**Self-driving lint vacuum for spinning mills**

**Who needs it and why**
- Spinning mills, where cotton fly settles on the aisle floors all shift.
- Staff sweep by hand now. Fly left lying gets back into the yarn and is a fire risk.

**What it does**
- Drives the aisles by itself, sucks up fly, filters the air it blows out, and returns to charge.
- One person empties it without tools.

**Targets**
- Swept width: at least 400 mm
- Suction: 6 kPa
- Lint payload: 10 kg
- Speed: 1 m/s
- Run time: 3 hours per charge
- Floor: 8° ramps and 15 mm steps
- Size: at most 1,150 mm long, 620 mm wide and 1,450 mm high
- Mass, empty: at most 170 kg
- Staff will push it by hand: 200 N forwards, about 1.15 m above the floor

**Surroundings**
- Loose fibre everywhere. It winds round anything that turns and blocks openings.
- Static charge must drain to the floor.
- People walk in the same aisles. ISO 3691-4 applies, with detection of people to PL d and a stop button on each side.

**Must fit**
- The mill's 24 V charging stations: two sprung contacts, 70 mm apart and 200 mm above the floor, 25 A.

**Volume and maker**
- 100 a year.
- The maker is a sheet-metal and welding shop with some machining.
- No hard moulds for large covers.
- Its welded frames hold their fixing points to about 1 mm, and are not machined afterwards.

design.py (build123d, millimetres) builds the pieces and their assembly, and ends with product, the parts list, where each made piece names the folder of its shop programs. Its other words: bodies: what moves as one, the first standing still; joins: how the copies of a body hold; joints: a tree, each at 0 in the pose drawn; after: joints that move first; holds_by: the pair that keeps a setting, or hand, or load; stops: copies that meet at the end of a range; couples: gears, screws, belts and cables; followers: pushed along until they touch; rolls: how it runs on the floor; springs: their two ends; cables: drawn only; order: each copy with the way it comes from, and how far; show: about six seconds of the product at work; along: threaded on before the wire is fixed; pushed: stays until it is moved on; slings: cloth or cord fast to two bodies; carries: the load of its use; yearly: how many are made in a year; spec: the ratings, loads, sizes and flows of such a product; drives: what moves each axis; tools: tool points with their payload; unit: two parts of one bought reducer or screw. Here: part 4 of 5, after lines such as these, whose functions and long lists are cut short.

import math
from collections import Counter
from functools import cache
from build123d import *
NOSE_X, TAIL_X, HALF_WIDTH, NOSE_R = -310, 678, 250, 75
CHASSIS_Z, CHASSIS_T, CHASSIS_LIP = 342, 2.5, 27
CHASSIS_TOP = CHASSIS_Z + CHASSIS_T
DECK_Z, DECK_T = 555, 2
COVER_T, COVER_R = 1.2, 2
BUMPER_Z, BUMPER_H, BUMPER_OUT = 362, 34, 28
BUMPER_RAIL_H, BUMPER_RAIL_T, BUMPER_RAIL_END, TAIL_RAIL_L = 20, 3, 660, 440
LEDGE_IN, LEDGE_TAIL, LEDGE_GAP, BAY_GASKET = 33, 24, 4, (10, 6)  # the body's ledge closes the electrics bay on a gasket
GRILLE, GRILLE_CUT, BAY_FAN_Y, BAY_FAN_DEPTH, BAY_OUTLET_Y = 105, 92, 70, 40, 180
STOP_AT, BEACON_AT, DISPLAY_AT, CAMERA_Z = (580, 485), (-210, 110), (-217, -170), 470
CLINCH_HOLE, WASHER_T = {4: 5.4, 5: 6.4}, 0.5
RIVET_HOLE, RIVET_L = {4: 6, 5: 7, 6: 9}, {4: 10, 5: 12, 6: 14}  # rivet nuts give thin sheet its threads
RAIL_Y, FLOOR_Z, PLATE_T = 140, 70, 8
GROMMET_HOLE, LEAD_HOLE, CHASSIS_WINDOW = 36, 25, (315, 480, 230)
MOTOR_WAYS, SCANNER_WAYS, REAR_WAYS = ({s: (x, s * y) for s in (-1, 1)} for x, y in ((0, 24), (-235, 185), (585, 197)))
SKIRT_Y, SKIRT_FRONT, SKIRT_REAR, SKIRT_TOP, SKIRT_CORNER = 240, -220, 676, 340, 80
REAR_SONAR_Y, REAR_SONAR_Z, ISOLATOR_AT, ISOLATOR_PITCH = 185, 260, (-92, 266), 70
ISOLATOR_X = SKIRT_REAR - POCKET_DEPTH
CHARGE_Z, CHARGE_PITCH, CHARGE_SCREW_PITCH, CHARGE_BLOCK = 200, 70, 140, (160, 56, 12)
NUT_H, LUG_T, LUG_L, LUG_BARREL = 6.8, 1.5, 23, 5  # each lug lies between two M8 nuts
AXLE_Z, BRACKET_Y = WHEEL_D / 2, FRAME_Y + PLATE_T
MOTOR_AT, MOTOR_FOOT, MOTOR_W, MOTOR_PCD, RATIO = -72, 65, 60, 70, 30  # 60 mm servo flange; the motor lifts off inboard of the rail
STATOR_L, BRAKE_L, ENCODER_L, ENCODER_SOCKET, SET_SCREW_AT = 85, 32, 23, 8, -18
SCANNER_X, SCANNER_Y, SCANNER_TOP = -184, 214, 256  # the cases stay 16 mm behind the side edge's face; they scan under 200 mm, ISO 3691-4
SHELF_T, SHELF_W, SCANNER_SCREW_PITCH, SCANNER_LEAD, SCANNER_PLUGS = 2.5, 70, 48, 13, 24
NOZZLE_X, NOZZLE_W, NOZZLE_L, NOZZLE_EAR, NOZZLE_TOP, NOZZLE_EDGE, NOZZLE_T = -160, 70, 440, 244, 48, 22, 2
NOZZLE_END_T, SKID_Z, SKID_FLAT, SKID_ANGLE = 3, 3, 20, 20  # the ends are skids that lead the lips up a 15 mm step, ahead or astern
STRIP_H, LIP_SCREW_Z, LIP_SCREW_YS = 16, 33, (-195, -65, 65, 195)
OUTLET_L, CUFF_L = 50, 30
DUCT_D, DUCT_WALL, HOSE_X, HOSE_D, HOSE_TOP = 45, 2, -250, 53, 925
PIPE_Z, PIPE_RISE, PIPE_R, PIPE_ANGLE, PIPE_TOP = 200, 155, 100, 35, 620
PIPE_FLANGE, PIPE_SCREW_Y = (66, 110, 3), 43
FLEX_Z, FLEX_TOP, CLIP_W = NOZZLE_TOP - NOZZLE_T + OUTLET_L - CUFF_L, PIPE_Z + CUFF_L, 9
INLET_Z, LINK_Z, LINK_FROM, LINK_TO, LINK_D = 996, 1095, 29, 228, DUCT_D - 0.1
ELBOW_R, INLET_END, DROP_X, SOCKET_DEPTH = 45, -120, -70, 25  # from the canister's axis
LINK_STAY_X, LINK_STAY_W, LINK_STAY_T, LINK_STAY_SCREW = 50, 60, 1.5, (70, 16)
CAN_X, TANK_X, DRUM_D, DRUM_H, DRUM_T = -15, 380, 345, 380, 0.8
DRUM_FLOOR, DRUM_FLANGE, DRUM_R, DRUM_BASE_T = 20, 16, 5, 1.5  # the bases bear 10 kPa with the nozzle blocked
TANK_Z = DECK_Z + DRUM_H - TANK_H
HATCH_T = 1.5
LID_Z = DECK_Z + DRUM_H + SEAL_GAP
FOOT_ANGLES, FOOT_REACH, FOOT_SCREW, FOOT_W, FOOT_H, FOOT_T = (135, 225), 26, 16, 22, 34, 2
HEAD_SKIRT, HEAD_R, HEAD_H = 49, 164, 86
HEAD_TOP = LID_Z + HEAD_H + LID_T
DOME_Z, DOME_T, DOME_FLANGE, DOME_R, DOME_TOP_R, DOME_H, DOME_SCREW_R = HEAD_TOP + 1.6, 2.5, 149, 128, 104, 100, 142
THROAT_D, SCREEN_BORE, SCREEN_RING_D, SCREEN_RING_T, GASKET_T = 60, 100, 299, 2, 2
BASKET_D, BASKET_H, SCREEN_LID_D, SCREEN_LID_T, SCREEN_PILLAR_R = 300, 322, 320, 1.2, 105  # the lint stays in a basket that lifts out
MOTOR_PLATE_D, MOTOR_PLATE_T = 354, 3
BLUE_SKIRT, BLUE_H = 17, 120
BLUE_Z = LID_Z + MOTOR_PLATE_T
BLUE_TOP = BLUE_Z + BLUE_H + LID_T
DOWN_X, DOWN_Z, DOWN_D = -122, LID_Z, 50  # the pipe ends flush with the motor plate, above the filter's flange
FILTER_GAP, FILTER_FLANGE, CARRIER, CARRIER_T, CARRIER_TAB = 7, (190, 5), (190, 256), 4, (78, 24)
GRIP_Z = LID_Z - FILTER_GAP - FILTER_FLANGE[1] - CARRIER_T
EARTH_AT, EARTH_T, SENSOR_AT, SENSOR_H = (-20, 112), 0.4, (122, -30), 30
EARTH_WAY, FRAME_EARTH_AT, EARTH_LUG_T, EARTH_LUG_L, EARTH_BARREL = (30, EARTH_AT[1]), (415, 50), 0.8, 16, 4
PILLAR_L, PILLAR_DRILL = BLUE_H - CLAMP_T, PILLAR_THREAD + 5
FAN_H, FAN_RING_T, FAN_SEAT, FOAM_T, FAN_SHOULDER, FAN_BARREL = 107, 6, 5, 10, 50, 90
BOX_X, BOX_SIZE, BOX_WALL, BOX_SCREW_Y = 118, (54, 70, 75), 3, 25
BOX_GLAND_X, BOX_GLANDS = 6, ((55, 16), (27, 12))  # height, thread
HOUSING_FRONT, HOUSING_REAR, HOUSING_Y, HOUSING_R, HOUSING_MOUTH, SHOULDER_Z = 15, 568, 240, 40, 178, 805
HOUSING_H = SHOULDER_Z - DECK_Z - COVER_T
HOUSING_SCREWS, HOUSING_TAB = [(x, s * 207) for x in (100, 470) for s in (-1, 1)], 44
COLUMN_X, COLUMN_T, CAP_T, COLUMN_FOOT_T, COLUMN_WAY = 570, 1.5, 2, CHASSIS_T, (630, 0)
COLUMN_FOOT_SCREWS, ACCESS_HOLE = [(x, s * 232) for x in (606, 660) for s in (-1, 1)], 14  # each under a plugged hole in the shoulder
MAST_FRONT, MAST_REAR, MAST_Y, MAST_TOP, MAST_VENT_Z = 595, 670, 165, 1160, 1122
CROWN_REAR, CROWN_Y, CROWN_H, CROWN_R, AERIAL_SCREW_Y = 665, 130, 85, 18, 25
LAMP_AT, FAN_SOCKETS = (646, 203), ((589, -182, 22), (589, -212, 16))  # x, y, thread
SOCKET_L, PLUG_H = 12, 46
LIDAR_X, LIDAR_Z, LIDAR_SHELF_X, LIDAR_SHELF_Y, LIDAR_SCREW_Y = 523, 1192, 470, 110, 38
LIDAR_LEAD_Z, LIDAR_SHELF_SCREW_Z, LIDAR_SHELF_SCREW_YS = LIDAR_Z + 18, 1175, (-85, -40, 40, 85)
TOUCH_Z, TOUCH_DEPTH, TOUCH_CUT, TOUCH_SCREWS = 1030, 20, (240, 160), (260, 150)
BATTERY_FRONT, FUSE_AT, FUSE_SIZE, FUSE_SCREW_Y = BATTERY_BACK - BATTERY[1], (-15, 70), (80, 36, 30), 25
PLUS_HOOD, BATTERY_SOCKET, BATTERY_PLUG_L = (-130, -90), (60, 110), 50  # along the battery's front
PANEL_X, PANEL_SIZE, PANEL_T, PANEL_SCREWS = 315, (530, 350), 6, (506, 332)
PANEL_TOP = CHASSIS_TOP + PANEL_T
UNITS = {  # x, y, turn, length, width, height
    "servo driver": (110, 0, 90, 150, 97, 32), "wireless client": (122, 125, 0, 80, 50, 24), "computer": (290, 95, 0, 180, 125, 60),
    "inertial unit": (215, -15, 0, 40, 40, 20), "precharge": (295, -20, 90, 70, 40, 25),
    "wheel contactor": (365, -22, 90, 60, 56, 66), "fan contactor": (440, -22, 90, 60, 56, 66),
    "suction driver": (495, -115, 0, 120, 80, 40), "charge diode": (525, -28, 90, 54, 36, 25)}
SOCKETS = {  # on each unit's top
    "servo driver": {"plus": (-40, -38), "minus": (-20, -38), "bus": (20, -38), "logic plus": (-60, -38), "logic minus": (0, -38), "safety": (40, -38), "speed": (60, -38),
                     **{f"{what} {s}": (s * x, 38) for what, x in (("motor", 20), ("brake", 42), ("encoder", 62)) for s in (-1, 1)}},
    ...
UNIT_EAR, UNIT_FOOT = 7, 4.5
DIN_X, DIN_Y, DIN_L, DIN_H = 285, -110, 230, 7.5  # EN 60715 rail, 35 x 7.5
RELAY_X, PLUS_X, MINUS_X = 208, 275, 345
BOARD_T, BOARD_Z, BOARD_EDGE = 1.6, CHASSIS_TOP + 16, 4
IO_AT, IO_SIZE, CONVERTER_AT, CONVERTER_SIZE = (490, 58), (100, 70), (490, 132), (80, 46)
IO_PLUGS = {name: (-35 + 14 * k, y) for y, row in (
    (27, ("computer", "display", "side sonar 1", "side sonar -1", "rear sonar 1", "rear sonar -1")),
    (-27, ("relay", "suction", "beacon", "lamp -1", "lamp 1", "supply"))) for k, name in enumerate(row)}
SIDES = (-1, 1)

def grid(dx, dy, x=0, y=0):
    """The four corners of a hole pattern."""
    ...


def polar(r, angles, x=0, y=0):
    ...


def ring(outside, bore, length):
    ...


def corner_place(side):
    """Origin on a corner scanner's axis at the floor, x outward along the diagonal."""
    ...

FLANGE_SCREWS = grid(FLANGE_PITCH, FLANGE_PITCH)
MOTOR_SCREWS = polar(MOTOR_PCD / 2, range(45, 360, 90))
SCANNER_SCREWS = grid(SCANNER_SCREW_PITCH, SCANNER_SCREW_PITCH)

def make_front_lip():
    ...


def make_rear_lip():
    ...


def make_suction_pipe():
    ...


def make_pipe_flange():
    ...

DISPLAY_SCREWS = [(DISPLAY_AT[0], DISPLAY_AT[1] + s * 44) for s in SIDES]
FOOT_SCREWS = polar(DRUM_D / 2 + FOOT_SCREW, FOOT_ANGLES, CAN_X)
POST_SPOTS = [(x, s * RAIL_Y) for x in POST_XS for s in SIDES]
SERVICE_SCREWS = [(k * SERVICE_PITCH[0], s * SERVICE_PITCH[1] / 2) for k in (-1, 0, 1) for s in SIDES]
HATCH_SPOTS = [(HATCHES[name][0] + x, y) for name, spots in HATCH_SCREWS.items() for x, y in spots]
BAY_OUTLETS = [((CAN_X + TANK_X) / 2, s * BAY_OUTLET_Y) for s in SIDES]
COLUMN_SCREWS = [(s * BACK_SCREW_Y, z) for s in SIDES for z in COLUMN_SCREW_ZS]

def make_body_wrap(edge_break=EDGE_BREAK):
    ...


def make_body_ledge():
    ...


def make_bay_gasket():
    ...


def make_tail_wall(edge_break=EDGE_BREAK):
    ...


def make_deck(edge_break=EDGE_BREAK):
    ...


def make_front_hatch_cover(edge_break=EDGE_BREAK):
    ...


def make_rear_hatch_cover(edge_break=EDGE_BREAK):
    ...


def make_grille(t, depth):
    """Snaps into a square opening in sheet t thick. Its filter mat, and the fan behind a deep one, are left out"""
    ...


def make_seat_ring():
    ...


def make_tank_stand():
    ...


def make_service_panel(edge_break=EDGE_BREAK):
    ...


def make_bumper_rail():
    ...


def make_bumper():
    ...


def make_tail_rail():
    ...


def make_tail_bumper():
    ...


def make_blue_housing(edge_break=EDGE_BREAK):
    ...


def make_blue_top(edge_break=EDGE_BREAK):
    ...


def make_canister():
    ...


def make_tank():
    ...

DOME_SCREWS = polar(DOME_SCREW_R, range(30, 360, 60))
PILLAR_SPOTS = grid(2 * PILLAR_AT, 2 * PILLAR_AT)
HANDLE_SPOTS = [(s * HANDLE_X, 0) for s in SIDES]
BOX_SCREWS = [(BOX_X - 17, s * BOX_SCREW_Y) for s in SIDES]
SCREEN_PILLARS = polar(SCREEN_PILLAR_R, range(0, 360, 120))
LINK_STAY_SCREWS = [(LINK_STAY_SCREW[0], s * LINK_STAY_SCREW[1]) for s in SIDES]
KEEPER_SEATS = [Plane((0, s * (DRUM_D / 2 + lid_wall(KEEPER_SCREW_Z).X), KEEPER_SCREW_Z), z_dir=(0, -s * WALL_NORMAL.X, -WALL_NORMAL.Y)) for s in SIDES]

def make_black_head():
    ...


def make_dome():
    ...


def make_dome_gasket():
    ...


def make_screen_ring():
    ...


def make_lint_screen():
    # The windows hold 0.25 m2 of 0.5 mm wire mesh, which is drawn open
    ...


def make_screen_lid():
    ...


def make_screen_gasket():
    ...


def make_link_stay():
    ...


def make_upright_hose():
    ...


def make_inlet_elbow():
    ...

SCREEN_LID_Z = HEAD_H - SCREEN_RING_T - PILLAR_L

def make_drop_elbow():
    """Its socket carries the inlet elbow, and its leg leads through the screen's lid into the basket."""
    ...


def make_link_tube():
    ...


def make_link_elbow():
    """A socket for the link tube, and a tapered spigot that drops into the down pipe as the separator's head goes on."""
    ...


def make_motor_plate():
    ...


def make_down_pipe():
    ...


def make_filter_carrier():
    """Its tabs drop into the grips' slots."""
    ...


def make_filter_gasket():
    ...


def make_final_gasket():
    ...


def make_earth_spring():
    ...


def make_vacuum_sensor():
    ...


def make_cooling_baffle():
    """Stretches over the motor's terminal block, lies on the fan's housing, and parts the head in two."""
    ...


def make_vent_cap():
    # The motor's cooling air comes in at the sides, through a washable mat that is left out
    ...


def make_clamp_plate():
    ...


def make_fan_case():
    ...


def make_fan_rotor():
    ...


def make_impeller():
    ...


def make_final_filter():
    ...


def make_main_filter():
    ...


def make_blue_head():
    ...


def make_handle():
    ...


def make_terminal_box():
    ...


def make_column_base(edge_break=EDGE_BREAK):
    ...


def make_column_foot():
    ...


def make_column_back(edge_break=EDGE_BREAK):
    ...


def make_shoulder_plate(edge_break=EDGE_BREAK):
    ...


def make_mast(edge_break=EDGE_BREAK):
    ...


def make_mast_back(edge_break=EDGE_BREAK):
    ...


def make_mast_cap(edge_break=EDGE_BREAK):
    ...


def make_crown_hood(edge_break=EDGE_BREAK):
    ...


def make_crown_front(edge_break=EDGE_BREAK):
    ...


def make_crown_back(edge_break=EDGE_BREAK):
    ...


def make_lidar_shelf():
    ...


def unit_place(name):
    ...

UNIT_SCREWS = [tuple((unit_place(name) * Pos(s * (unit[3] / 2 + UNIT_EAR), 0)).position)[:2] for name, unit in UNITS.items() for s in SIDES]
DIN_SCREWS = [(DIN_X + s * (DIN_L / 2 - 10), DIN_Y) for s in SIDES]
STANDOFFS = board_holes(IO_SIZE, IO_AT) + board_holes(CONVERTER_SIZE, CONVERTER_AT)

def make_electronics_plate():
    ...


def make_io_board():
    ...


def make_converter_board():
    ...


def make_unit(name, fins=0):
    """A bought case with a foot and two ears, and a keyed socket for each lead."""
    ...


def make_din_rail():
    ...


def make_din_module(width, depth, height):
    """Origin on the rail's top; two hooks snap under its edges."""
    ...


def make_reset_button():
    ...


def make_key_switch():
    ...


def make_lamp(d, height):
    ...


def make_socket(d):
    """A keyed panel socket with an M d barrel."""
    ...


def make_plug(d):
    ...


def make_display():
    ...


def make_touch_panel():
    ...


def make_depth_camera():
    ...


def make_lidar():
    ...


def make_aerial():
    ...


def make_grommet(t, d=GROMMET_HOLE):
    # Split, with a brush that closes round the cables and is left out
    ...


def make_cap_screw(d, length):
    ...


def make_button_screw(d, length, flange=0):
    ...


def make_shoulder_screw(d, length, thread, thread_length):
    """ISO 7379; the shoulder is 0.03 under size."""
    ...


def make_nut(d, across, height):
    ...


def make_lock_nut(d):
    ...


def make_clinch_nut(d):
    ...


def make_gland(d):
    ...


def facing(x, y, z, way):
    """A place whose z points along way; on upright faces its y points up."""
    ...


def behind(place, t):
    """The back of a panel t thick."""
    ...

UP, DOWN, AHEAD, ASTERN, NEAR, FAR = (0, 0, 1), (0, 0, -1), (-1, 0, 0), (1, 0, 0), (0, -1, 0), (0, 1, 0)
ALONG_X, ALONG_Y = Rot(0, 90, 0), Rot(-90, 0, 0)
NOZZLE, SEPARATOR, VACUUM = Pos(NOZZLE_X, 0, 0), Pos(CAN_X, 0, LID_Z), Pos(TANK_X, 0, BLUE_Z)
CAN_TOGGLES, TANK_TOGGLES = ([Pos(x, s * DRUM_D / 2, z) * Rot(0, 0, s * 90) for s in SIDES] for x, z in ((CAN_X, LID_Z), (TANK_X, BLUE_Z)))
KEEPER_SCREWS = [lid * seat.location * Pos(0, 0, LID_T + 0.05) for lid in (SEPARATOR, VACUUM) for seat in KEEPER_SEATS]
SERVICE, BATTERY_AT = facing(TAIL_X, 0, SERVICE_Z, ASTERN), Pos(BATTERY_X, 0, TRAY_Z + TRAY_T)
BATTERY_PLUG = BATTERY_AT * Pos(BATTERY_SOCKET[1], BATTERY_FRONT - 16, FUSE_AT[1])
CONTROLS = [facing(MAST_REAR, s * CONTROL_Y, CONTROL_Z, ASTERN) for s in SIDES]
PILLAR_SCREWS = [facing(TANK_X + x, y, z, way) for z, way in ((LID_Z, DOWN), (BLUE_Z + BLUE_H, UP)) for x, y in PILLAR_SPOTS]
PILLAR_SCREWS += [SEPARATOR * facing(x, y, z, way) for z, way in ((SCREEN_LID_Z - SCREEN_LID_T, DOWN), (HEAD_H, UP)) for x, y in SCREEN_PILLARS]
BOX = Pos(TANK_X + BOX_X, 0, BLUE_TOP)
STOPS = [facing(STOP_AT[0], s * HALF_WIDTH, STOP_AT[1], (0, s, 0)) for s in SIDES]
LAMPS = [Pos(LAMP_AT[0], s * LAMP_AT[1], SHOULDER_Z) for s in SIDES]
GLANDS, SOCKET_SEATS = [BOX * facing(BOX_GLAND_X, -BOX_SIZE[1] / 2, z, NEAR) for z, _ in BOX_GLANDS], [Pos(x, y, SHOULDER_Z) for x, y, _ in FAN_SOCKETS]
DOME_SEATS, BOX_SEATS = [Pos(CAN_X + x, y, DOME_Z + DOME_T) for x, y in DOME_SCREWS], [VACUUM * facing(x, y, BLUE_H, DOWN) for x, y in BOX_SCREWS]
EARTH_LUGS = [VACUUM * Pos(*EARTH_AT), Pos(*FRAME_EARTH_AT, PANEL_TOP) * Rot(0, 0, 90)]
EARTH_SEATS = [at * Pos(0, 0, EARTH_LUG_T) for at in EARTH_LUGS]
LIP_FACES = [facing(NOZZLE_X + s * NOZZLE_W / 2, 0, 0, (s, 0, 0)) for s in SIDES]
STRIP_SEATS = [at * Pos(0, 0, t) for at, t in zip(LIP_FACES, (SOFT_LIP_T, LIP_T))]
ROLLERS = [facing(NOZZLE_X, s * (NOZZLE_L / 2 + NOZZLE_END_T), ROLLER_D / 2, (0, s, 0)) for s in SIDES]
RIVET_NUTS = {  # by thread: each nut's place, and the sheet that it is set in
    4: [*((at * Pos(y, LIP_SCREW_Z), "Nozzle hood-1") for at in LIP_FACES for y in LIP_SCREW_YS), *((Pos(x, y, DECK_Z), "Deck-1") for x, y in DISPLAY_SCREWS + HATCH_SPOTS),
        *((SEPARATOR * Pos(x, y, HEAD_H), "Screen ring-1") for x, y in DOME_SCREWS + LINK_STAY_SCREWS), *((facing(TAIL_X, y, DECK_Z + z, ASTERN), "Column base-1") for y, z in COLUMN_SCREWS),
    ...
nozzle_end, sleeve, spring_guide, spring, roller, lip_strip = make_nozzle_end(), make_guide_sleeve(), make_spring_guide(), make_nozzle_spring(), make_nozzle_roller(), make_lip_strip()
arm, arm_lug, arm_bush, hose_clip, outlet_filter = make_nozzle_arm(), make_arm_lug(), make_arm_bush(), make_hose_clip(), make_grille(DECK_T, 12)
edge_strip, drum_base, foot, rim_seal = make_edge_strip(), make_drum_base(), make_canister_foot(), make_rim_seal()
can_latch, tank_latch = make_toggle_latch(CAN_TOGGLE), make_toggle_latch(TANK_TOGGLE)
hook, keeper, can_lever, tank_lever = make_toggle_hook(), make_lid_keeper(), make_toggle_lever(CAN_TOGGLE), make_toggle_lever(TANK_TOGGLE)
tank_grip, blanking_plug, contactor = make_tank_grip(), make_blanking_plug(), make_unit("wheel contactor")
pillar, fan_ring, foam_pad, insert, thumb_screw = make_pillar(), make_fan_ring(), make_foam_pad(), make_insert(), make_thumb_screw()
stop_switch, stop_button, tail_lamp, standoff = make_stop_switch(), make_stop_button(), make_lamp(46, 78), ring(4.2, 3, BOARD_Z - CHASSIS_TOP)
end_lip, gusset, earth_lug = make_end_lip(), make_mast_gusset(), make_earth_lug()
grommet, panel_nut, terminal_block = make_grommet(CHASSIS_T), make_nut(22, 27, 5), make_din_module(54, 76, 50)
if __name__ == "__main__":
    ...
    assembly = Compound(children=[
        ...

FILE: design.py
        *[Pos(NOZZLE_X, 0, z + (CUFF_L - CLIP_W) / 2) * hose_clip for z in (FLEX_Z, PIPE_Z)],  # Hose clip
        *[at * Pos(0, 0, 0.2) * roller for at in ROLLERS],  # Nozzle roller
        *[at * Pos(0, 0, 12) * make_shoulder_screw(8, 12, 6, 11) for at in ROLLERS],  # Roller pin
        *[behind(at, NOZZLE_END_T) * make_lock_nut(6) for at in ROLLERS],  # Roller nut
        LIP_FACES[0] * make_front_lip(),  # Front lip-1
        LIP_FACES[1] * make_rear_lip(),  # Rear lip-1
        *[facing(NOZZLE_X, s * NOZZLE_L / 2, 0, (0, -s, 0)) * end_lip for s in SIDES],  # End lip
        *[at * lip_strip for at in STRIP_SEATS],  # Lip strip
        *[at * Pos(y, LIP_SCREW_Z, NOZZLE_T) * make_button_screw(4, 12) for at in STRIP_SEATS for y in LIP_SCREW_YS],  # Lip screw
        Pos(NOZZLE_X, 0, PIPE_Z) * make_suction_pipe(),  # Suction pipe-1
        Pos(NOZZLE_X, 0, CHASSIS_TOP) * make_pipe_flange(),  # Pipe flange-1
        *[Pos(NOZZLE_X, s * PIPE_SCREW_Y, CHASSIS_TOP + PIPE_FLANGE[2]) * make_button_screw(5, 12) for s in SIDES],  # Pipe screw

        Pos(0, 0, CHASSIS_TOP) * make_electronics_plate(),  # Electronics plate-1
        *[Pos(x, y, PANEL_TOP) * make_button_screw(5, 16) for x, y in grid(*PANEL_SCREWS, PANEL_X)],  # Plate screw
        unit_place("servo driver") * make_unit("servo driver", 15),  # Servo driver-1
        unit_place("wireless client") * make_unit("wireless client"),  # Wireless client-1
        unit_place("computer") * make_unit("computer", 19),  # Computer-1
        unit_place("inertial unit") * make_unit("inertial unit"),  # Inertial unit-1
        unit_place("precharge") * make_unit("precharge"),  # Precharge module-1
        *[unit_place(name) * contactor for name in ("wheel contactor", "fan contactor")],  # Contactor
        unit_place("suction driver") * make_unit("suction driver", 11),  # Suction driver-1
        unit_place("charge diode") * make_unit("charge diode"),  # Charge diode-1
        *[Pos(x, y, PANEL_TOP + UNIT_FOOT) * make_button_screw(4, 10) for x, y in UNIT_SCREWS],  # Unit screw
        Pos(DIN_X, DIN_Y, PANEL_TOP) * make_din_rail(),  # DIN rail-1
        *[Pos(x, y, PANEL_TOP + 1) * make_button_screw(4, 8) for x, y in DIN_SCREWS],  # Rail screw
        Pos(RELAY_X, DIN_Y, PANEL_TOP + DIN_H) * make_din_module(67.5, 99, 100),  # Safety relay-1
        *[Pos(x, DIN_Y, PANEL_TOP + DIN_H) * terminal_block for x in (PLUS_X, MINUS_X)],  # Terminal block
        *[Pos(x, y, CHASSIS_TOP) * standoff for x, y in STANDOFFS],  # Standoff
        Pos(*IO_AT, BOARD_Z) * make_io_board(),  # IO board-1
        Pos(*CONVERTER_AT, BOARD_Z) * make_converter_board(),  # Converter board-1
        *[Pos(x, y, BOARD_Z + BOARD_T) * make_cap_screw(3, 8) for x, y in STANDOFFS],  # Board screw

        Pos(0, 0, CHASSIS_Z) * make_body_wrap(),  # Body wrap-1
        SERVICE * make_tail_wall(),  # Tail wall-1
        Pos(0, 0, CHASSIS_TOP + LEDGE_GAP) * make_body_ledge(),  # Body ledge-1
        Pos(0, 0, CHASSIS_TOP + LEDGE_GAP) * make_bay_gasket(),  # Bay gasket-1
        Pos(0, 0, DECK_Z) * make_deck(),  # Deck-1
        *[Pos(x, y, DECK_Z) * make_cap_screw(8, 16) for x, y in POST_SPOTS],  # Deck bolt
        Pos(CAN_X, 0, DECK_Z) * make_front_hatch_cover(),  # Front hatch cover-1
        Pos(TANK_X, 0, DECK_Z) * make_rear_hatch_cover(),  # Rear hatch cover-1
        *[Pos(x, y, DECK_Z + HATCH_T) * make_button_screw(4, 12) for x, y in HATCH_SPOTS],  # Hatch screw
        *[Pos(x, y, DECK_Z) * outlet_filter for x, y in BAY_OUTLETS],  # Outlet filter
        Pos(CAN_X, 0, DECK_Z) * make_seat_ring(),  # Seat ring-1
        Pos(TANK_X, 0, DECK_Z) * make_tank_stand(),  # Tank stand-1
        Pos(0, 0, BUMPER_Z) * make_bumper_rail(),  # Bumper rail-1
        Pos(0, 0, BUMPER_Z) * make_bumper(),  # Bumper-1
        facing(TAIL_X + BUMPER_RAIL_T / 2, 0, BUMPER_Z, FAR) * make_tail_rail(),  # Tail rail-1
        Pos(0, 0, BUMPER_Z) * make_tail_bumper(),  # Tail bumper-1
        SERVICE * make_service_panel(),  # Service panel-1
        SERVICE * Pos(BAY_FAN_Y, 0, COVER_T) * make_grille(COVER_T, BAY_FAN_DEPTH),  # Filter fan-1
        *[behind(SERVICE * Pos(y, z), COVER_T) * make_clinch_nut(4) for y, z in SERVICE_SCREWS],  # Clinch nut M4
        *[SERVICE * Pos(y, z, COVER_T) * make_button_screw(4, 8) for y, z in SERVICE_SCREWS],  # Panel screw
        *[at * stop_switch for at in STOPS],  # Emergency stop switch
        *[at * stop_button for at in STOPS],  # Emergency stop button
        Pos(*BEACON_AT, DECK_Z) * make_lamp(40, 52),  # Beacon-1
        Pos(*DISPLAY_AT, DECK_Z) * make_display(),  # Display-1
        *[Pos(x, y, DECK_Z + 3.5) * make_button_screw(4, 12) for x, y in DISPLAY_SCREWS],  # Display screw
        facing(NOSE_X + COVER_T, 0, CAMERA_Z, AHEAD) * make_depth_camera(),  # Depth camera-1
        *[facing(NOSE_X, s * 50, CAMERA_Z, AHEAD) * make_button_screw(4, 8) for s in SIDES],  # Camera screw
        Pos(0, 0, DECK_Z) * make_blue_housing(),  # Blue housing-1
        Pos(0, 0, SHOULDER_Z) * make_blue_top(),  # Blue top-1
        *[facing(x, y, DECK_Z - DECK_T, DOWN) * make_button_screw(5, 8) for x, y in HOUSING_SCREWS],  # Blue housing screw
        *[Pos(HOUSING_FRONT, s * (HOUSING_Y - 4), DECK_Z + HOUSING_H / 2) * Rot(90 + 90 * s, 0, 0) * edge_strip for s in SIDES],  # Edge strip

        Pos(CAN_X, 0, DECK_Z) * make_canister(),  # Canister-1
        facing(CAN_X, 0, DECK_Z + DRUM_FLOOR, DOWN) * drum_base,  # Canister base-1
        *[Pos(CAN_X, 0, DECK_Z) * Rot(0, 0, a) * Pos(DRUM_D / 2, 0, 0) * foot for a in FOOT_ANGLES],  # Canister foot
        *[Pos(x, y, DECK_Z + FOOT_T) * thumb_screw for x, y in FOOT_SCREWS],  # Thumb screw
        *[Pos(x, 0, DECK_Z + DRUM_H) * rim_seal for x in (CAN_X, TANK_X)],  # Rim seal
        *[at * can_latch for at in CAN_TOGGLES],  # Canister latch
        *[at * can_lever for at in CAN_TOGGLES],  # Canister lever
        *[at * hook for at in CAN_TOGGLES],  # Canister hook
        *[at * Rot(90, 0, 0) * keeper for at in CAN_TOGGLES + TANK_TOGGLES],  # Lid keeper
        *[at * make_button_screw(4, 12) for at in KEEPER_SCREWS],  # Keeper screw with nylon patch
        SEPARATOR * make_black_head(),  # Black head-1
        Pos(CAN_X, 0, HEAD_TOP - 0.2) * make_dome_gasket(),  # Dome gasket-1
        Pos(CAN_X, 0, DOME_Z) * make_dome(),  # Dome-1
        *[at * ring(9, 4.3, WASHER_T) for at in DOME_SEATS + BOX_SEATS + EARTH_SEATS],  # Spring washer M4
        *[at * Pos(0, 0, WASHER_T) * make_button_screw(4, 16) for at in DOME_SEATS],  # Dome screw
        SEPARATOR * Pos(0, 0, HEAD_H - SCREEN_RING_T) * make_screen_ring(),  # Screen ring-1
        Pos(CAN_X, 0, DECK_Z + DRUM_FLOOR + DRUM_BASE_T) * make_lint_screen(),  # Lint screen-1
        SEPARATOR * Pos(0, 0, SCREEN_LID_Z) * make_screen_lid(),  # Screen lid-1
        SEPARATOR * Pos(0, 0, SCREEN_LID_Z - SCREEN_LID_T - FOAM_T) * make_screen_gasket(),  # Screen gasket-1
        Pos(CAN_X + DROP_X, 0, INLET_Z) * Rot(0, 0, 180) * make_drop_elbow(),  # Drop elbow-1
        Pos(CAN_X, 0, HEAD_TOP) * make_link_stay(),  # Link stay-1
        *[Pos(CAN_X + x, y, HEAD_TOP + LINK_STAY_T) * make_button_screw(4, 12) for x, y in LINK_STAY_SCREWS],  # Stay screw
        Pos(HOSE_X, 0, DECK_Z) * make_upright_hose(),  # Upright hose-1
        Pos(HOSE_X, 0, INLET_Z) * make_inlet_elbow(),  # Inlet elbow-1
        Pos(LINK_FROM, 0, LINK_Z) * ALONG_X * make_link_tube(),  # Link tube-1
        Pos(TANK_X + DOWN_X, 0, LINK_Z) * Rot(0, 0, 180) * make_link_elbow(),  # Link elbow-1

        Pos(TANK_X, 0, TANK_Z) * make_tank(),  # Tank-1
        facing(TANK_X, 0, TANK_Z + DRUM_FLOOR, DOWN) * drum_base,  # Tank base-1
        *[at * tank_latch for at in TANK_TOGGLES],  # Tank latch
        *[at * tank_lever for at in TANK_TOGGLES],  # Tank lever
        *[at * hook for at in TANK_TOGGLES],  # Tank hook
        *[Pos(TANK_X, 0, GRIP_Z) * Rot(0, 0, 90 - 90 * s) * tank_grip for s in SIDES],  # Tank grip
        Pos(TANK_X, 0, GRIP_Z) * make_filter_carrier(),  # Filter carrier-1
        Pos(TANK_X, 0, LID_Z) * make_motor_plate(),  # Motor plate-1
        Pos(TANK_X + DOWN_X, 0, DOWN_Z) * make_down_pipe(),  # Down pipe-1
        Pos(TANK_X, 0, LID_Z - FILTER_GAP) * make_main_filter(),  # Main filter-1
        Pos(TANK_X, 0, LID_Z - FOAM_T) * make_filter_gasket(),  # Filter gasket-1
        Pos(TANK_X, 0, LID_Z - FILTER_GAP) * make_final_filter(),  # Final filter-1
        Pos(TANK_X, 0, LID_Z - FOAM_T) * make_final_gasket(),  # Final gasket-1
        Pos(TANK_X + EARTH_AT[0], EARTH_AT[1], LID_Z) * make_earth_spring(),  # Earth spring-1
        *[at * make_button_screw(4, 10) for at in (behind(EARTH_LUGS[0], MOTOR_PLATE_T + EARTH_T), EARTH_SEATS[1] * Pos(0, 0, WASHER_T))],  # Earth screw with thread lock
        *[at * earth_lug for at in EARTH_LUGS],  # Earth lug
        EARTH_SEATS[0] * Pos(0, 0, WASHER_T) * make_nut(4, 7, 3.2),  # Earth nut-1
        VACUUM * Pos(*SENSOR_AT) * make_clinch_nut(5),  # Sensor nut-1
        VACUUM * Pos(*SENSOR_AT, 2) * make_vacuum_sensor(),  # Vacuum sensor-1
        *[at * pillar for at in [*(VACUUM * Pos(x, y, 0) for x, y in PILLAR_SPOTS), *(SEPARATOR * Pos(x, y, SCREEN_LID_Z) for x, y in SCREEN_PILLARS)]],  # Pillar

        *[at * make_button_screw(6, 12) for at in PILLAR_SCREWS],  # Pillar screw with thread lock
        *[VACUUM * Pos(0, 0, z + (FAN_SEAT - FAN_RING_T) / 2) * fan_ring for z in (0, FAN_SEAT + FAN_H)],  # Fan ring
        VACUUM * Pos(0, 0, FAN_SEAT) * make_fan_case(),  # Fan motor-1
        VACUUM * Pos(0, 0, FAN_SEAT) * make_fan_rotor(),  # Fan rotor-1
        VACUUM * Pos(0, 0, FAN_SEAT) * make_impeller(),  # Impeller-1
        VACUUM * Pos(0, 0, FAN_SEAT + FAN_SHOULDER) * make_cooling_baffle(),  # Cooling baffle-1
        VACUUM * Pos(0, 0, PILLAR_L) * make_clamp_plate(),  # Clamp plate-1
        VACUUM * make_blue_head(),  # Blue head-1
        *[VACUUM * Pos(0, 0, BLUE_H) * Rot(0, 0, a) * foam_pad for a in (0, 180)],  # Foam pad
        Pos(TANK_X, 0, BLUE_TOP) * make_handle(),  # Handle-1
        Pos(TANK_X, 0, BLUE_TOP) * make_vent_cap(),  # Vent cap-1
        *[VACUUM * facing(x, y, PILLAR_L, DOWN) * ring(16, 8.4, WASHER_T) for x, y in HANDLE_SPOTS],  # Spring washer M8
        *[VACUUM * facing(x, y, PILLAR_L - WASHER_T, DOWN) * make_cap_screw(8, 20) for x, y in HANDLE_SPOTS],  # Handle screw
        BOX * make_terminal_box(),  # Terminal box-1
        *[facing(TANK_X + x, y, BLUE_TOP, DOWN) * insert for x, y in BOX_SCREWS],  # Insert
        *[at * Pos(0, 0, WASHER_T) * make_button_screw(4, 10) for at in BOX_SEATS],  # Box screw
        GLANDS[0] * make_gland(16),  # Gland M16-1
        GLANDS[1] * make_gland(12),  # Gland M12-1
        *[behind(at, t) * make_nut(16, 22, 5) for at, t in ((GLANDS[0], BOX_WALL), (SOCKET_SEATS[1], CAP_T))],  # Lock nut M16
        behind(GLANDS[1], BOX_WALL) * make_nut(12, 17, 5),  # Lock nut M12-1

        Pos(0, 0, DECK_Z) * make_column_base(),  # Column base-1
        Pos(0, 0, DECK_Z) * make_column_foot(),  # Column foot-1
        facing(TAIL_X, 0, DECK_Z, ASTERN) * make_column_back(),  # Column back-1
        *[facing(TAIL_X + COVER_T, y, DECK_Z + z, ASTERN) * make_button_screw(4, 12) for y, z in COLUMN_SCREWS],  # Column back screw
        *[Pos(x, y, DECK_Z + COLUMN_FOOT_T) * make_cap_screw(6, 16) for x, y in COLUMN_FOOT_SCREWS],  # Column foot screw
        Pos(0, 0, SHOULDER_Z) * make_shoulder_plate(),  # Shoulder plate-1
        *[facing(0, s * (MAST_Y - COLUMN_T), SHOULDER_Z, NEAR) * gusset for s in SIDES],  # Mast gusset
        *[Pos(x, y, SHOULDER_Z) * blanking_plug for x, y in COLUMN_FOOT_SCREWS],  # Blanking plug
        *[at * tail_lamp for at in LAMPS],  # Tail lamp
        SOCKET_SEATS[0] * make_socket(FAN_SOCKETS[0][2]),  # Power socket-1
        SOCKET_SEATS[0] * make_plug(FAN_SOCKETS[0][2]),  # Power plug-1
        SOCKET_SEATS[1] * make_socket(FAN_SOCKETS[1][2]),  # Signal socket-1
        SOCKET_SEATS[1] * make_plug(FAN_SOCKETS[1][2]),  # Signal plug-1
        Pos(0, 0, SHOULDER_Z) * make_mast(),  # Mast-1
        facing(MAST_REAR - COLUMN_T, 0, SHOULDER_Z, ASTERN) * make_mast_back(),  # Mast back-1
        Pos(0, 0, MAST_TOP) * make_mast_cap(),  # Mast cap-1
        facing(MAST_REAR, 0, TOUCH_Z, ASTERN) * make_touch_panel(),  # Touch panel-1
        CONTROLS[0] * make_reset_button(),  # Reset button-1
        CONTROLS[1] * make_key_switch(),  # Key switch-1
        *[facing(MAST_REAR + 6, y, z, ASTERN) * make_button_screw(4, 16) for y, z in grid(*TOUCH_SCREWS, 0, TOUCH_Z)],  # Touch panel screw
        Pos(*COLUMN_WAY, MAST_TOP) * make_crown_hood(),  # Crown hood-1
        facing(MAST_FRONT, 0, MAST_TOP, ASTERN) * make_crown_front(),  # Crown front-1
        facing(CROWN_REAR - COLUMN_T, 0, MAST_TOP, ASTERN) * make_crown_back(),  # Crown back-1
        Pos(*COLUMN_WAY, MAST_TOP + CROWN_H) * make_aerial(),  # Aerial-1
        *[Pos(COLUMN_WAY[0], s * AERIAL_SCREW_Y, MAST_TOP + CROWN_H + 4) * make_button_screw(4, 12) for s in SIDES],  # Aerial screw
        facing(MAST_FRONT + COLUMN_T, 0, LIDAR_LEAD_Z, AHEAD) * make_grommet(COLUMN_T, LEAD_HOLE),  # Lead grommet-1
        Pos(LIDAR_X, 0, LIDAR_Z) * make_lidar_shelf(),  # Lidar shelf-1
        Pos(LIDAR_X, 0, LIDAR_Z) * make_lidar(),  # Navigation lidar-1
        *[facing(LIDAR_X, s * LIDAR_SCREW_Y, LIDAR_Z - CAP_T, DOWN) * make_button_screw(4, 8) for s in SIDES],  # Lidar screw
        *[facing(MAST_FRONT - CAP_T, y, LIDAR_SHELF_SCREW_Z, AHEAD) * make_button_screw(4, 12) for y in LIDAR_SHELF_SCREW_YS],  # Lidar shelf screw
    ])

# ---------------------------------------------------------------- product

S235, DC01, STAINLESS, AL6061, AL5052, ACETAL = "mild steel S235", "steel DC01", "stainless steel 304", "aluminium 6061-T6", "aluminium 5052-H32", "acetal (POM)"
WHITE, BLUE, FRAME_BLACK = "#e4e3d6 paint", "#24495a paint", "#26282b paint"
SERVO = "brushless servo motor 24 V 400 W 3000 rpm 1.27 N m, 60 mm flange, with 1.5 N m brake and keyed 2500-line safety encoder (SIL 2, PL d, separate sin/cos output)"
REDUCER = "right-angle planetary reducer 30:1, size 80, hollow 20 mm keyed output, 90 N m"
CASTER = "swivel castor 75 mm, polyurethane tread, double ball race, 100 kg"
FAN = "brushless bypass vacuum motor 24 V 700 W 17000 rpm 0.4 N m, Hall sensors, thermal cut-out"
HINGE, CAM_LATCH = "weld-on hinge 50 mm", "quarter-turn cam latch M22 with flats, wing knob and detent"
SCANNER = "safety laser scanner 80 x 80 x 86, type 3, PL d, 24 V 6 W, 270 degrees, 3 m protective field, warning field, two OSSD outputs, Ethernet"
STOP = "emergency stop button 22 mm, 40 mm head, two break contacts 24 V 6 A"
WHEEL_BOLT, PILLAR_SCREW, BRACKET_SCREW, HOUSING_SCREW, MOTOR_SCREW, PIVOT_SCREW, SET_SCREW, CORNER_SCREW, CAM_SCREW = (name + " with thread lock" for name in (
    "Wheel bolt", "Pillar screw", "Bracket screw", "Housing screw", "Motor screw", "Pivot screw", "Set screw", "Corner screw", "Cam screw"))
ARM_SCREW, STOP_SCREW, EARTH_SCREW = (name + " with thread lock" for name in ("Arm pin", "Arm stop", "Earth screw"))
GUIDE_SCREW, KEEPER_SCREW = (name + " with nylon patch" for name in ("Guide screw", "Keeper screw"))  # liquid thread lock cracks ABS, and does not set in acetal
TOGGLE = "over-centre toggle latch with wire hook and weld-on saddle"
POWER_PLUG, SIGNAL_PLUG = "keyed circular plug and panel socket, 3 x 45 A and earth, M22", "keyed circular plug and panel socket, 12 poles, M16"


def made(material, finish, *names, **more):
    return {name: {"folder": name.lower().replace(" ", "_"), "material": material, "finish": finish, **more} for name in names}


def bought(name, finish, material, grams, *threads, **more):
    return {"bought": name, "finish": finish, "material": material, "grams": grams, **({"threads": list(threads)} if threads else {}), **more}


def standard(name, *names):
    return {piece: {"bought": name, **({"finish": "stainless steel"} if name.startswith("ISO7380") else {})} for piece in names}


def thread(d, start, end, male=False, pitch=None):
    return {"male": male, "d": d, "pitch": pitch or {4: 0.7, 5: 0.8, 6: 1, 8: 1.25, 10: 1.5}.get(d, 1.5), "from": list(start), "to": list(end)}


def barrel(length):
    return thread(22, (0, 0, 0), (0, 0, -length), True)


def copies(name, first, last=None):
    """Copies 1 to first, or first to last."""
    return [f"{name}-{k}" for k in (range(first, last + 1) if last else range(1, first + 1))]


def each(k, *names):
    return [f"{name}-{k}" for name in names]


def put(names, way=None, travel=60, **more):
    return {"put": [names] if isinstance(names, str) else names, **({"from": list(way), "travel": travel} if way else {}), **more}


def group(name, steps, way=None, travel=60, **more):
    return [{"group": name, "steps": steps}, put("@" + name, way, travel, **more)]


RIVETED = [(f"Rivet nut M{d}-{k}", host, tuple(round(v) for v in Plane(at).z_dir)) for d, nuts in RIVET_NUTS.items() for k, (at, host) in enumerate(nuts, 1)]


def rivet_nuts(*hosts):
    """Sets the rivet nuts of these copies, one side after the other."""
    nuts = [(nut, way) for nut, host, way in RIVETED if host in hosts]
    return [put([nut for nut, way in nuts if way == side], side, 25) for side in dict.fromkeys(way for _, way in nuts)]


def hooks_open(name):
    return {f"{name}-{k}": [0, s * 14, 0] for k, s, _ in NAMED_SIDES}


def toggles(drum):
    return [put(each(k, f"{drum} latch", f"{drum} lever", f"{drum} hook"), (0, s, 0)) for k, s, _ in NAMED_SIDES]


def keepers(first):
    """Fits a lid's two keepers, each with its screw from inside."""
    return [step for k, s, _ in NAMED_SIDES for step in (
        put(f"Lid keeper-{first + k - 1}", (0, s, 0)), put(f"{KEEPER_SCREW}-{first + k - 1}", tuple(round(v, 4) for v in KEEPER_SEATS[k - 1].z_dir), 25))]


def toggle_pivot(x, z, side, pivot):
    return [x, side * (DRUM_D / 2 + pivot[0]), z + pivot[1]]


def lead(d, colour, *corners, moving=0):
    """A cable along corners, rounded to four diameters; its first moving corners ride on the door."""
    spots = [Vector(p) for p in corners]
    ways = [(b - a).normalized() for a, b in zip(spots, spots[1:])]
    through = [(0, spots[0], ways[0])]
    for k, (a, b) in enumerate(zip(ways, ways[1:]), 1):
        room = min((spots[k] - spots[k - 1]).length * (0.9 if k == 1 else 0.48), (spots[k + 1] - spots[k]).length * (0.9 if k == len(ways) - 1 else 0.48))
        back = min(max(4 * d * math.tan(math.radians(a.get_angle(b)) / 2), 3 * d), room)
        through += [(k, spots[k] - a * back, a), (k, spots[k] + b * back, b)]
    through.append((len(ways), spots[-1], ways[-1]))
    return {"d": d, "finish": colour + " rubber", "through": [["door" if k < moving else "chassis", [round(v, 1) for v in p], [round(v, 3) for v in w]] for k, p, w in through]}


def over(z, start, end):
    """Corners from start up to the height z, across, and down to end."""
    return start, (*start[:2], z), (*end[:2], z), end


def socket(name, which):
    return tuple((unit_place(name) * Pos(*SOCKETS[name][which], UNITS[name][-1])).position)


def plug(at, spot):
    return at[0] + spot[0], at[1] + spot[1], BOARD_Z + BOARD_T


def io_plug(name):
    return plug(IO_AT, IO_PLUGS[name])


def terminal(x, dx, dy):
    return x + dx, DIN_Y + dy, PANEL_TOP + DIN_H + (100 if x == RELAY_X else 50)


def rise(way, dx, dy, z, lane, end):
    """Corners from the height z through a cable way to the height lane, and on to end."""
    return over(lane, (way[0] + dx, way[1] + dy, z), end)


def scanner_lead(side, aside, colour, lane, end):
    x, y = SCANNER_WAYS[side][0], SCANNER_WAYS[side][1] + aside
    top = [tuple((corner_place(side) * Pos(SCANNER_LEAD, aside, z)).position) for z in (SCANNER_TOP, 305)]
    return lead(5, colour, *top, (x, y, 305), (x, y, lane), (40, y, lane), (*end[:2], lane), end)


def drive_steps(k):
    out, back = ((0, -1, 0), (0, 1, 0)) if k == 1 else ((0, 1, 0), (0, -1, 0))
    first, second, four = 2 * k - 1, 2 * k, (4 * k - 3, 4 * k)
    rings = lambda n: each(n, "Bearing outer ring", "Bearing inner ring")
    motor = group(f"motor {k}", [put(each(k, "Motor stator", "Motor rotor", "Motor brake", "Motor encoder"))], UP)
    return [put(copies("Dowel", first, second), out), *group(f"drive {k}", [
        put(f"Bearing housing-{k}"), put(rings(second), back), put(f"Bearing spacer-{k}", back), put(rings(first), back), put(f"Bore circlip-{k}", back),
        put(f"Lip seal-{k}", out), put(f"Axle-{k}", out, 120), put(f"Axle circlip-{k}", back),
        put(f"Drive key-{k}", UP, 10), put(f"Drive bracket-{k}", back),
        put(each(k, "Reducer case", "Reducer output", "Reducer input"), back), put(copies(HOUSING_SCREW, *four), out), put(f"Thread shroud-{k}", out),
        *motor, put(copies(MOTOR_SCREW, *four), UP, 150), put(f"{SET_SCREW}-{k}", (3 - 2 * k, 0, 0))], out, 260),
        put(copies(BRACKET_SCREW, *four), out)]


def corner_steps(k):
    bracket = f"Corner bracket-{k}"
    return [*group(f"corner {k}", [put(bracket), *rivet_nuts(bracket)], (-1, 2 * k - 3, 0), 140), put(copies(CORNER_SCREW, 2 * k - 1, 2 * k), UP),
            put(f"Spring guide-{k}", DOWN), put(f"{GUIDE_SCREW}-{k}", UP)]


def scanner_steps(k):
    out, two = (-1, 2 * k - 3, 0), (2 * k - 1, 2 * k)
    return [*group(f"scanner {k}", [put(f"Scanner shelf-{k}"), put(each(k, "Obstacle scanner", "Scanner window"), DOWN), put(copies("Scanner screw", 4 * k - 3, 4 * k), UP)], out, 100),
            put(copies("Shelf screw", *two), out)]


FRAME_WELDS = [
    *[(f"Rail-{k}", other) for k in (1, 2) for other in ("Front tube-1", "Cross tube-4", "Chassis plate-1", f"Strut-{k}", *(f"Leg-{k + n}" for n in (0, 2, 4)))],
    *[(f"Leg-{k}", f"Cross tube-{(k + 1) // 2}") for k in range(1, 7)], *[(f"Leg-{k}", f"Drive pad-{k}") for k in range(1, 5)],
    *[(f"Sill-{k}", other) for k in (1, 2) for other in (f"Leg-{k + 2}", f"Leg-{k + 4}", "Battery tray-1")],
    *[("Caster bridge-1", other) for other in ("Leg-5", "Leg-6", "Strut-1", "Strut-2")], *zip(copies("Skirt stay", 3), ("Leg-3", "Leg-4", "Leg-6")),
    *[(f"Rear stay-{k}", other) for k in (1, 2) for other in ("Caster bridge-1", f"Strut-{k}")],
    *[(f"Post-{k}", other) for k in range(1, 5) for other in ("Chassis plate-1", f"Post cap-{k}")],
    *zip(copies("Arm lug", 4), ("Cross tube-2", "Cross tube-2", "Leg-1", "Leg-2"))]
SHEET_WELDS = [  # TIG, ground flush outside; rings, ledge, grips and bumper rails in stitches; hinges, stiffeners, pocket, feet and latches are spot welded
    *[("Body wrap-1", other) for other in ("Deck-1", "Bumper rail-1", "Tail wall-1", "Body ledge-1")], *[("Tail wall-1", other) for other in ("Deck-1", "Body ledge-1", "Tail rail-1")],
    *[("Deck-1", seat) for seat in each(1, "Seat ring", "Tank stand")], ("Blue housing-1", "Blue top-1"),
    *[("Rear skirt-1", other) for other in ("Isolator pocket-1", *copies("Hinge fixed leaf", 2))], *[("Door-1", other) for other in (*copies("Hinge door leaf", 2), *copies("Door stiffener", 2))],
    *[("Nozzle hood-1", other) for other in ("Nozzle outlet-1", *copies("Nozzle end", 2), *copies("Guide sleeve", 2), *copies("Nozzle arm", 2))], ("Suction pipe-1", "Pipe flange-1"),
    *[("Canister-1", other) for other in ("Canister base-1", *copies("Canister foot", 2), *copies("Canister latch", 2))],
    *[("Tank-1", other) for other in ("Tank base-1", *copies("Tank latch", 2), *copies("Tank grip", 2))], ("Motor plate-1", "Down pipe-1"),
    ("Screen lid-1", "Drop elbow-1"),
    ("Column base-1", "Column foot-1"), ("Column base-1", "Shoulder plate-1"), *[("Mast-1", other) for other in ("Shoulder plate-1", "Mast back-1", "Mast cap-1")],
    *[(rib, other) for rib in copies("Mast gusset", 2) for other in ("Shoulder plate-1", "Column base-1")],
    *[("Crown hood-1", other) for other in ("Mast cap-1", "Crown front-1", "Crown back-1")]]
PRESS_FITS = [
    *[(f"Bearing outer ring-{k}", f"Bearing housing-{(k + 1) // 2}") for k in range(1, 5)], *[(f"Bearing inner ring-{k}", f"Axle-{(k + 1) // 2}") for k in range(1, 5)],
    *[(f"Bearing housing-{k}", f"{other}-{k}") for k in (1, 2) for other in ("Lip seal", "Thread shroud")],
    *zip(copies("Dowel", 4), (f"Drive pad-{k}" for k in (1, 3, 4, 2))), *[(f"Pivot bush-{k}", "Pivot block-1") for k in (1, 2)],
    *[(f"Arm bush-{k}", f"Nozzle arm-{k}") for k in (1, 2)], ("Dowel-5", "Caster bridge-1"),
    *[(nut, "Rear skirt-1") for nut in copies("Clinch nut M5", 2)], *[(nut, "Isolator pocket-1") for nut in copies("Clinch nut M5", 3, 4)],
    *[(nut, "Blue housing-1") for nut in copies("Clinch nut M5", 5, 8)],
    *[(nut, "Tail wall-1") for nut in copies("Clinch nut M4", 6)], *[(pin, "Electronics plate-1") for pin in copies("Standoff", 8)],
    *[(nut, "Terminal box-1") for nut in copies("Insert", 2)], ("Sensor nut-1", "Motor plate-1"), ("Battery plug-1", "Battery-1"),
    ("Nozzle hose-1", "Suction pipe-1"), ("Cooling baffle-1", "Down pipe-1"), ("Cooling baffle-1", "Fan motor-1"), ("Upright hose-1", "Suction pipe-1"), ("Upright hose-1", "Inlet elbow-1"), ("Link elbow-1", "Link tube-1"), ("Link elbow-1", "Down pipe-1")]
SNAPS = [
    *[(f"Bore circlip-{k}", f"Bearing housing-{k}") for k in (1, 2)], *[(f"Axle circlip-{k}", f"Axle-{k}") for k in (1, 2)],
    *[(ring_, "Chassis plate-1") for ring_ in copies("Grommet", 7)], ("Grommet-8", "Column foot-1"), ("Mast grommet-1", "Shoulder plate-1"), ("Lead grommet-1", "Crown front-1"),
    *[(cap, "Shoulder plate-1") for cap in copies("Blanking plug", 4)], *[(grille, "Deck-1") for grille in copies("Outlet filter", 2)], ("Filter fan-1", "Service panel-1"), ("Vent cap-1", "Blue head-1"),
    *[(module, "DIN rail-1") for module in ("Safety relay-1", *copies("Terminal block", 2))]]
CLAMPS = [("Rim seal-1", "Canister-1"), ("Rim seal-2", "Tank-1"), *[(clip, "Nozzle hose-1") for clip in copies("Hose clip", 2)]]
RESTS = [("Tank base-1", "Tank stand-1"), ("Lint screen-1", "Canister base-1"), *[("Filter carrier-1", grip) for grip in copies("Tank grip", 2)], ("Main filter-1", "Filter carrier-1"),
         ("Final filter-1", "Main filter-1")]
BONDS = [*[(strip, "Blue housing-1") for strip in copies("Edge strip", 2)], *[(pad, "Blue head-1") for pad in copies("Foam pad", 2)], ("Inlet elbow-1", "Black head-1"), ("Link tube-1", "Dome-1"),
         ("Fan ring-1", "Motor plate-1"), *[(seat, "Fan motor-1") for seat in copies("Fan ring", 2)], ("Inlet elbow-1", "Drop elbow-1"), ("Screen gasket-1", "Screen lid-1"), ("Filter gasket-1", "Motor plate-1"),
         ("Final gasket-1", "Motor plate-1"), *zip(copies("End lip", 2), copies("Nozzle end", 2)),
         ("Bay gasket-1", "Body ledge-1"), ("Bumper-1", "Body wrap-1"), ("Tail bumper-1", "Body wrap-1"), ("Tail bumper-1", "Tail wall-1")]  # rails take the bumpers' shear; socket and stay take the tubes' bending

NAMED_SIDES = ((1, -1, "near"), (2, 1, "far"))
MOTOR_Y, MOTOR_Z = BRACKET_Y + MOTOR_AT, AXLE_Z + MOTOR_FOOT
DRUMS = (("Canister", CAN_X, LID_Z, 0), ("Tank", TANK_X, BLUE_Z, 2))  # name, axis, ledge, keepers before its own
PLUG_X, PLUG_Y, PLUG_Z = BATTERY_PLUG.position + Vector(BATTERY_PLUG_L, 0, 0)
POLES = dict(zip(("load", "contact", "battery", "diode"), ((ISOLATOR_X - 44, y, z) for y, z in polar(13, range(270, 630, 90), *ISOLATOR_AT))))  # the isolator's studs
BOX_AT, BOND_AT = TANK_X + BOX_X + BOX_GLAND_X, (CAN_X + DOME_SCREWS[3][0], DOME_SCREWS[3][1])
EARTH_ENDS = [tuple((at * Pos(EARTH_LUG_L, 0, EARTH_BARREL / 2)).position) for at in EARTH_LUGS]
LUG_ENDS = [(SKIRT_REAR - NUT_H - LUG_BARREL / 2, s * CHARGE_PITCH / 2) for s in SIDES]

product = {
    "name": "Autonomous mobile lint vacuum cleaning robot",
    "yearly": 100,
    "pieces": {
        **made(S235, FRAME_BLACK, "Rail", "Front tube", "Cross tube", "Leg", "Sill", "Strut", "Post", "Post cap", "Drive pad", "Skirt stay", "Chassis plate", "Battery tray",
               "Caster bridge", "Rear stay", "Drive bracket", "Caster beam", "Corner bracket", "Arm lug", "Lid keeper"),
        **made("steel C45", "blackened steel", "Bearing housing"), **made("alloy steel 42CrMo4", "steel", "Axle"),
        **made("free-cutting steel 11SMnPb30", "zinc steel", "Bearing spacer", "End washer"),
        **made(ACETAL, "black plastic", "Charge block", "Arm bush", "Spring guide"), **made(ACETAL, "white plastic", "Nozzle roller"),
        **made(AL6061, "aluminium", "Wheel hub", "Pivot block", "Pillar", "Thread shroud", "Electronics plate"), **made("rubber NR", "#2b2b2b rubber", "Tyre"),
        **made("phosphor bronze", "bronze", "Pivot bush"), **made("copper", "silver", "Charge contact"),
        **made(DC01, WHITE, "Front skirt", "Rear skirt", "Side panel", "Door", "Door stiffener", "Scanner shelf", "Body wrap", "Deck", "Seat ring", "Tank stand", "Service panel", "Column base", "Column foot",
               "Column back", "Shoulder plate", "Mast", "Mast back", "Mast cap", "Crown hood", "Crown front", "Crown back", "Tail wall", "Body ledge", "Isolator pocket", "Mast gusset"),
        **made(S235, WHITE, "Bumper rail", "Tail rail"), **made(DC01, BLUE, "Blue housing", "Blue top", "Tank", "Tank base"),
        **made(STAINLESS, "stainless steel", "Nozzle hood", "Nozzle end", "Nozzle outlet", "Guide sleeve", "Lip strip", "Suction pipe", "Pipe flange", "Canister", "Canister base",
               "Canister foot", "Screen ring", "Screen lid", "Link stay", "Lidar shelf", "Nozzle arm", "Tank grip"),
        **made(STAINLESS, "blackened steel", "Nozzle spring"),
        **made("rubber EPDM", "black rubber", "Front lip", "Rear lip", "End lip", "Edge strip", "Dome gasket", "Fan ring"), **made("foam", "dark grey foam", "Foam pad", "Screen gasket", "Filter gasket", "Final gasket", "Cooling baffle"),
        **made("ABS", "#121214 plastic", "Black head"), **made("ABS", "#28343e plastic", "Blue head"), **made("PETG", "#24404e plastic", "Terminal box"),
        **made("PETG", "#4a4c55 clear", "Dome"), **made("PETG", "clear", "Link tube"),
        **made(AL5052, "aluminium", "Motor plate", "Clamp plate", "Filter carrier", "Front hatch cover", "Rear hatch cover"), **made("aluminium 6063-T6", "aluminium", "Down pipe"), **made("aluminium 6061-T4", "#2c3f4c paint", "Handle"),
        **made("FR4", "green", "IO board"), **made("FR4", "blue", "Converter board"),

        "Motor stator": bought(SERVO, "black paint", "aluminium", 900), "Motor rotor": bought(SERVO, "steel", "steel", 450),
        "Motor brake": bought(SERVO, "aluminium", "steel", 400), "Motor encoder": bought(SERVO, "black plastic", "ABS", 110),
        "Reducer case": bought(REDUCER, "aluminium", "aluminium", 1900, *[thread(6, (x, y, -PLATE_T), (x, y, -PLATE_T - 14)) for x, y in FLANGE_SCREWS],
                               *[thread(5, (x, MOTOR_FOOT, MOTOR_AT + z), (x, MOTOR_FOOT - 12, MOTOR_AT + z)) for x, z in MOTOR_SCREWS]),
        "Reducer output": bought(REDUCER, "steel", "steel", 550),
        "Reducer input": bought(REDUCER, "steel", "steel", 200, thread(6, (15, 0, SET_SCREW_AT), (6, 0, SET_SCREW_AT))),
        **standard("BEARING 6205", "Bearing outer ring", "Bearing inner ring"),
        "Bore circlip": bought("circlip DIN 472 52x2", "blackened steel", "spring steel", 8), "Axle circlip": bought("circlip DIN 471 25x1.2", "blackened steel", "spring steel", 2),
        "Lip seal": bought("shaft seal DIN 3760 32x47x7 NBR", "black rubber", "rubber NBR", 10),
        "Drive key": bought("parallel key DIN 6885 A 6x6x32", "steel", "steel", 9), "Wheel key": bought("parallel key DIN 6885 AB 6x6x20", "steel", "steel", 5.5),
        "Caster plate": bought(CASTER, "zinc steel", "steel", 330), "Caster fork": bought(CASTER, "zinc steel", "steel", 260), "Caster wheel": bought(CASTER, "#a4501e plastic", "TPU", 220),
        "Rubber buffer": bought("rubber buffer 30 x 40, stud M8", "black rubber", "rubber NR", 45, thread(8, (0, 0, 0), (0, 0, 12), True)),
        "Pivot bolt": bought("shoulder screw ISO 7379 12x100 M10", "blackened steel", "steel", 112, thread(10, (0, 0, -100), (0, 0, -116), True)),
        "Pivot washer": bought("washer ISO 7092 13x20x2", "zinc steel", "steel", 3),
        ARM_SCREW: bought("shoulder screw ISO 7379 10x10 M8, class 12.9", "blackened steel", "steel", 20, thread(8, (0, 0, -10), (0, 0, -23), True)),
        "Roller pin": bought("shoulder screw ISO 7379 8x12 M6, stainless", "stainless steel", STAINLESS, 12, thread(6, (0, 0, -12), (0, 0, -23), True)),
        **{f"Rivet nut M{d}": bought(f"blind rivet nut M{d}, stainless, knurled, flush head", "stainless steel", STAINLESS, grams, thread(d, (0, 0, 0), (0, 0, -RIVET_L[d])))
           for d, grams in ((4, 1), (5, 1.5), (6, 3))},
        "Nozzle hose": bought("antistatic PU stretch hose 45 mm with wire helix and cuffs", "#1c1c1e rubber", "TPU", 70, flexible=True, tube=HOSE_D),
        "Hose clip": bought("worm-drive hose clip DIN 3017 40 to 60, 9 wide", "stainless steel", STAINLESS, 22),
        "Grommet": bought("split brush grommet for a 36 mm hole, 2.5 mm sheet", "black rubber", "rubber EPDM", 5), "Mast grommet": bought("split brush grommet for a 36 mm hole, 2 mm sheet", "black rubber", "rubber EPDM", 5),
        "Lead grommet": bought("split brush grommet for a 25 mm hole, 1.5 mm sheet", "black rubber", "rubber EPDM", 2), "Blanking plug": bought("blanking plug for a 14 mm hole", "#e4e3d6 plastic", "TPE", 1),
        "Bay gasket": bought("self-adhesive sponge strip 10 x 6, 2.7 m", "dark grey foam", "foam", 25),
        "Filter fan": bought("filter fan 105 mm, 12 V 3 W, 25 m3/h, IP54, snap-in, with mat", "light grey plastic", "ABS", 220),
        "Outlet filter": bought("outlet filter 105 mm, IP54, snap-in, with mat", "light grey plastic", "ABS", 55),
        "Battery": bought("LiFePO4 battery 25.6 V 120 Ah with protection board (BMS, CAN) and thermistor, steel slide-in case with a shrouded socket", "dark grey paint", "steel", 24000,
                          *[thread(4, *((FUSE_AT[0], BATTERY_FRONT + y, FUSE_AT[1] + s * FUSE_SCREW_Y) for y in (0, 8))) for s in SIDES]),
        "Battery plug": bought("keyed battery plug 160 A with pilot contacts", "red plastic", "PC", 180),
        "Drag strap": bought("antistatic drag strap, conductive rubber", "black rubber", "rubber", 10),
        "Hinge fixed leaf": bought(HINGE, WHITE, "steel", 18), "Hinge door leaf": bought(HINGE, WHITE, "steel", 14),
        "Latch body": bought(CAM_LATCH, "#8c8e92 paint", "zinc", 45, barrel(12)), "Latch spindle": bought(CAM_LATCH, "#8c8e92 paint", "zinc", 18, thread(5, (0, 0, -16.4), (0, 0, -6))),
        "Latch cam": bought("cranked cam for a quarter-turn latch, 8 mm square", "zinc steel", "steel", 16),
        "Ultrasonic sensor": bought("ultrasonic sensor 12 V 0.3 W, RS485, M22", "black plastic", "ABS", 35, barrel(22)),
        "Panel nut": bought("panel nut M22x1.5", "black plastic", "PA6", 2, thread(22, (0, 0, 0), (0, 0, 5))),
        "Isolator switch": bought("two-pole battery isolator switch 48 V 150 A", "red plastic", "PA6", 220),
        "Obstacle scanner": bought(SCANNER, "black plastic", "aluminium", 620, *[thread(4, (x, y, 0), (x, y, -8)) for x, y in SCANNER_SCREWS]),
        "Scanner window": bought(SCANNER, "#1f5a64 plastic", "PC", 80),
        "Servo driver": bought("two-channel servo driver 24 V, 2 x 20 A, 40 A peak, CANopen, logic supply, quick-stop input, two-channel STO, safe brake outputs", "black paint", "aluminium", 550),
        "Wireless client": bought("industrial wireless client 12 V 5 W", "grey paint", "aluminium", 200),
        "Computer": bought("fanless computer 9 to 36 V 30 W with four 24 V PoE ports", "aluminium", "aluminium", 1500),
        "Inertial unit": bought("inertial measurement unit, USB 5 V", "orange paint", "aluminium", 50),
        "Main fuse": bought("covered fuse holder with ANL fuse 32 V 100 A", "black plastic", "PA6", 120), "Contactor": bought("DC contactor 100 A with mirror contact, coil 24 V with suppressor", "black plastic", "PA6", 430),
        "Precharge module": bought("two-way precharge module 24 V, 10 Ohm, switched", "black paint", "aluminium", 90),
        "Reset button": bought("push button 22 mm, blue, 24 V", "#2a62c8 plastic", "PA6", 25, barrel(14)), "Key switch": bought("key switch 22 mm, three positions, 24 V", "black plastic", "PA6", 45, barrel(14)),
        "Vacuum sensor": bought("vacuum sensor 0 to 25 kPa, 24 V 0.3 W, RS485, M5 port with sintered filter", "black plastic", "PA6", 30, thread(5, (0, 0, 0), (0, 0, -5), True)),
        "Charge diode": bought("ideal diode module 60 V 50 A", "black paint", "aluminium", 90), "Cable lug": bought("crimp ring lug 6 mm2 M8, tinned", "silver", "copper", 4),
        "Power socket": bought(POWER_PLUG, "black plastic", "PA6", 22, barrel(SOCKET_L)), "Power plug": bought(POWER_PLUG, "black plastic", "PA6", 30),
        "Signal socket": bought(SIGNAL_PLUG, "black plastic", "PA6", 10, thread(16, (0, 0, 0), (0, 0, -SOCKET_L), True)), "Signal plug": bought(SIGNAL_PLUG, "black plastic", "PA6", 15),
        "Suction driver": bought("brushless motor driver 24 V 40 A with soft start", "black paint", "aluminium", 420),
        "DIN rail": bought("DIN rail EN 60715 35 x 7.5, 230 long", "zinc steel", "steel", 80), "Safety relay": bought("configurable two-channel safety relay 24 V, PL e, with OSSD, 8.2 kOhm edge and two sin/cos encoder inputs, delayed outputs for SS1, DIN rail clip", "yellow plastic", "PA6", 400),
        "Terminal block": bought("fused distribution block 125 A, DIN rail clip", "grey plastic", "PA6", 190),
        "Bumper": bought("safety edge 28 x 34, EPDM, 8.2 kOhm, grooved foot for bonding, 1.1 m", "#303134 rubber", "rubber EPDM", 690),
        "Tail bumper": bought("safety edge 28 x 34, EPDM, 8.2 kOhm, grooved foot for bonding, 1.9 m, with two moulded switching corners", "#303134 rubber", "rubber EPDM", 1190),
        "Emergency stop switch": bought(STOP, "#e8c020 plastic", "PA6", 45, barrel(14)), "Emergency stop button": bought(STOP, "#9c2a12 plastic", "PA6", 12),
        "Beacon": bought("LED beacon 12 V 1 W, yellow, M22", "#f0d828 plastic", "PC", 50, barrel(16)), "Tail lamp": bought("LED signal lamp 12 V 1 W, red, M22", "#ff6a6a plastic", "PC", 70, barrel(16)),
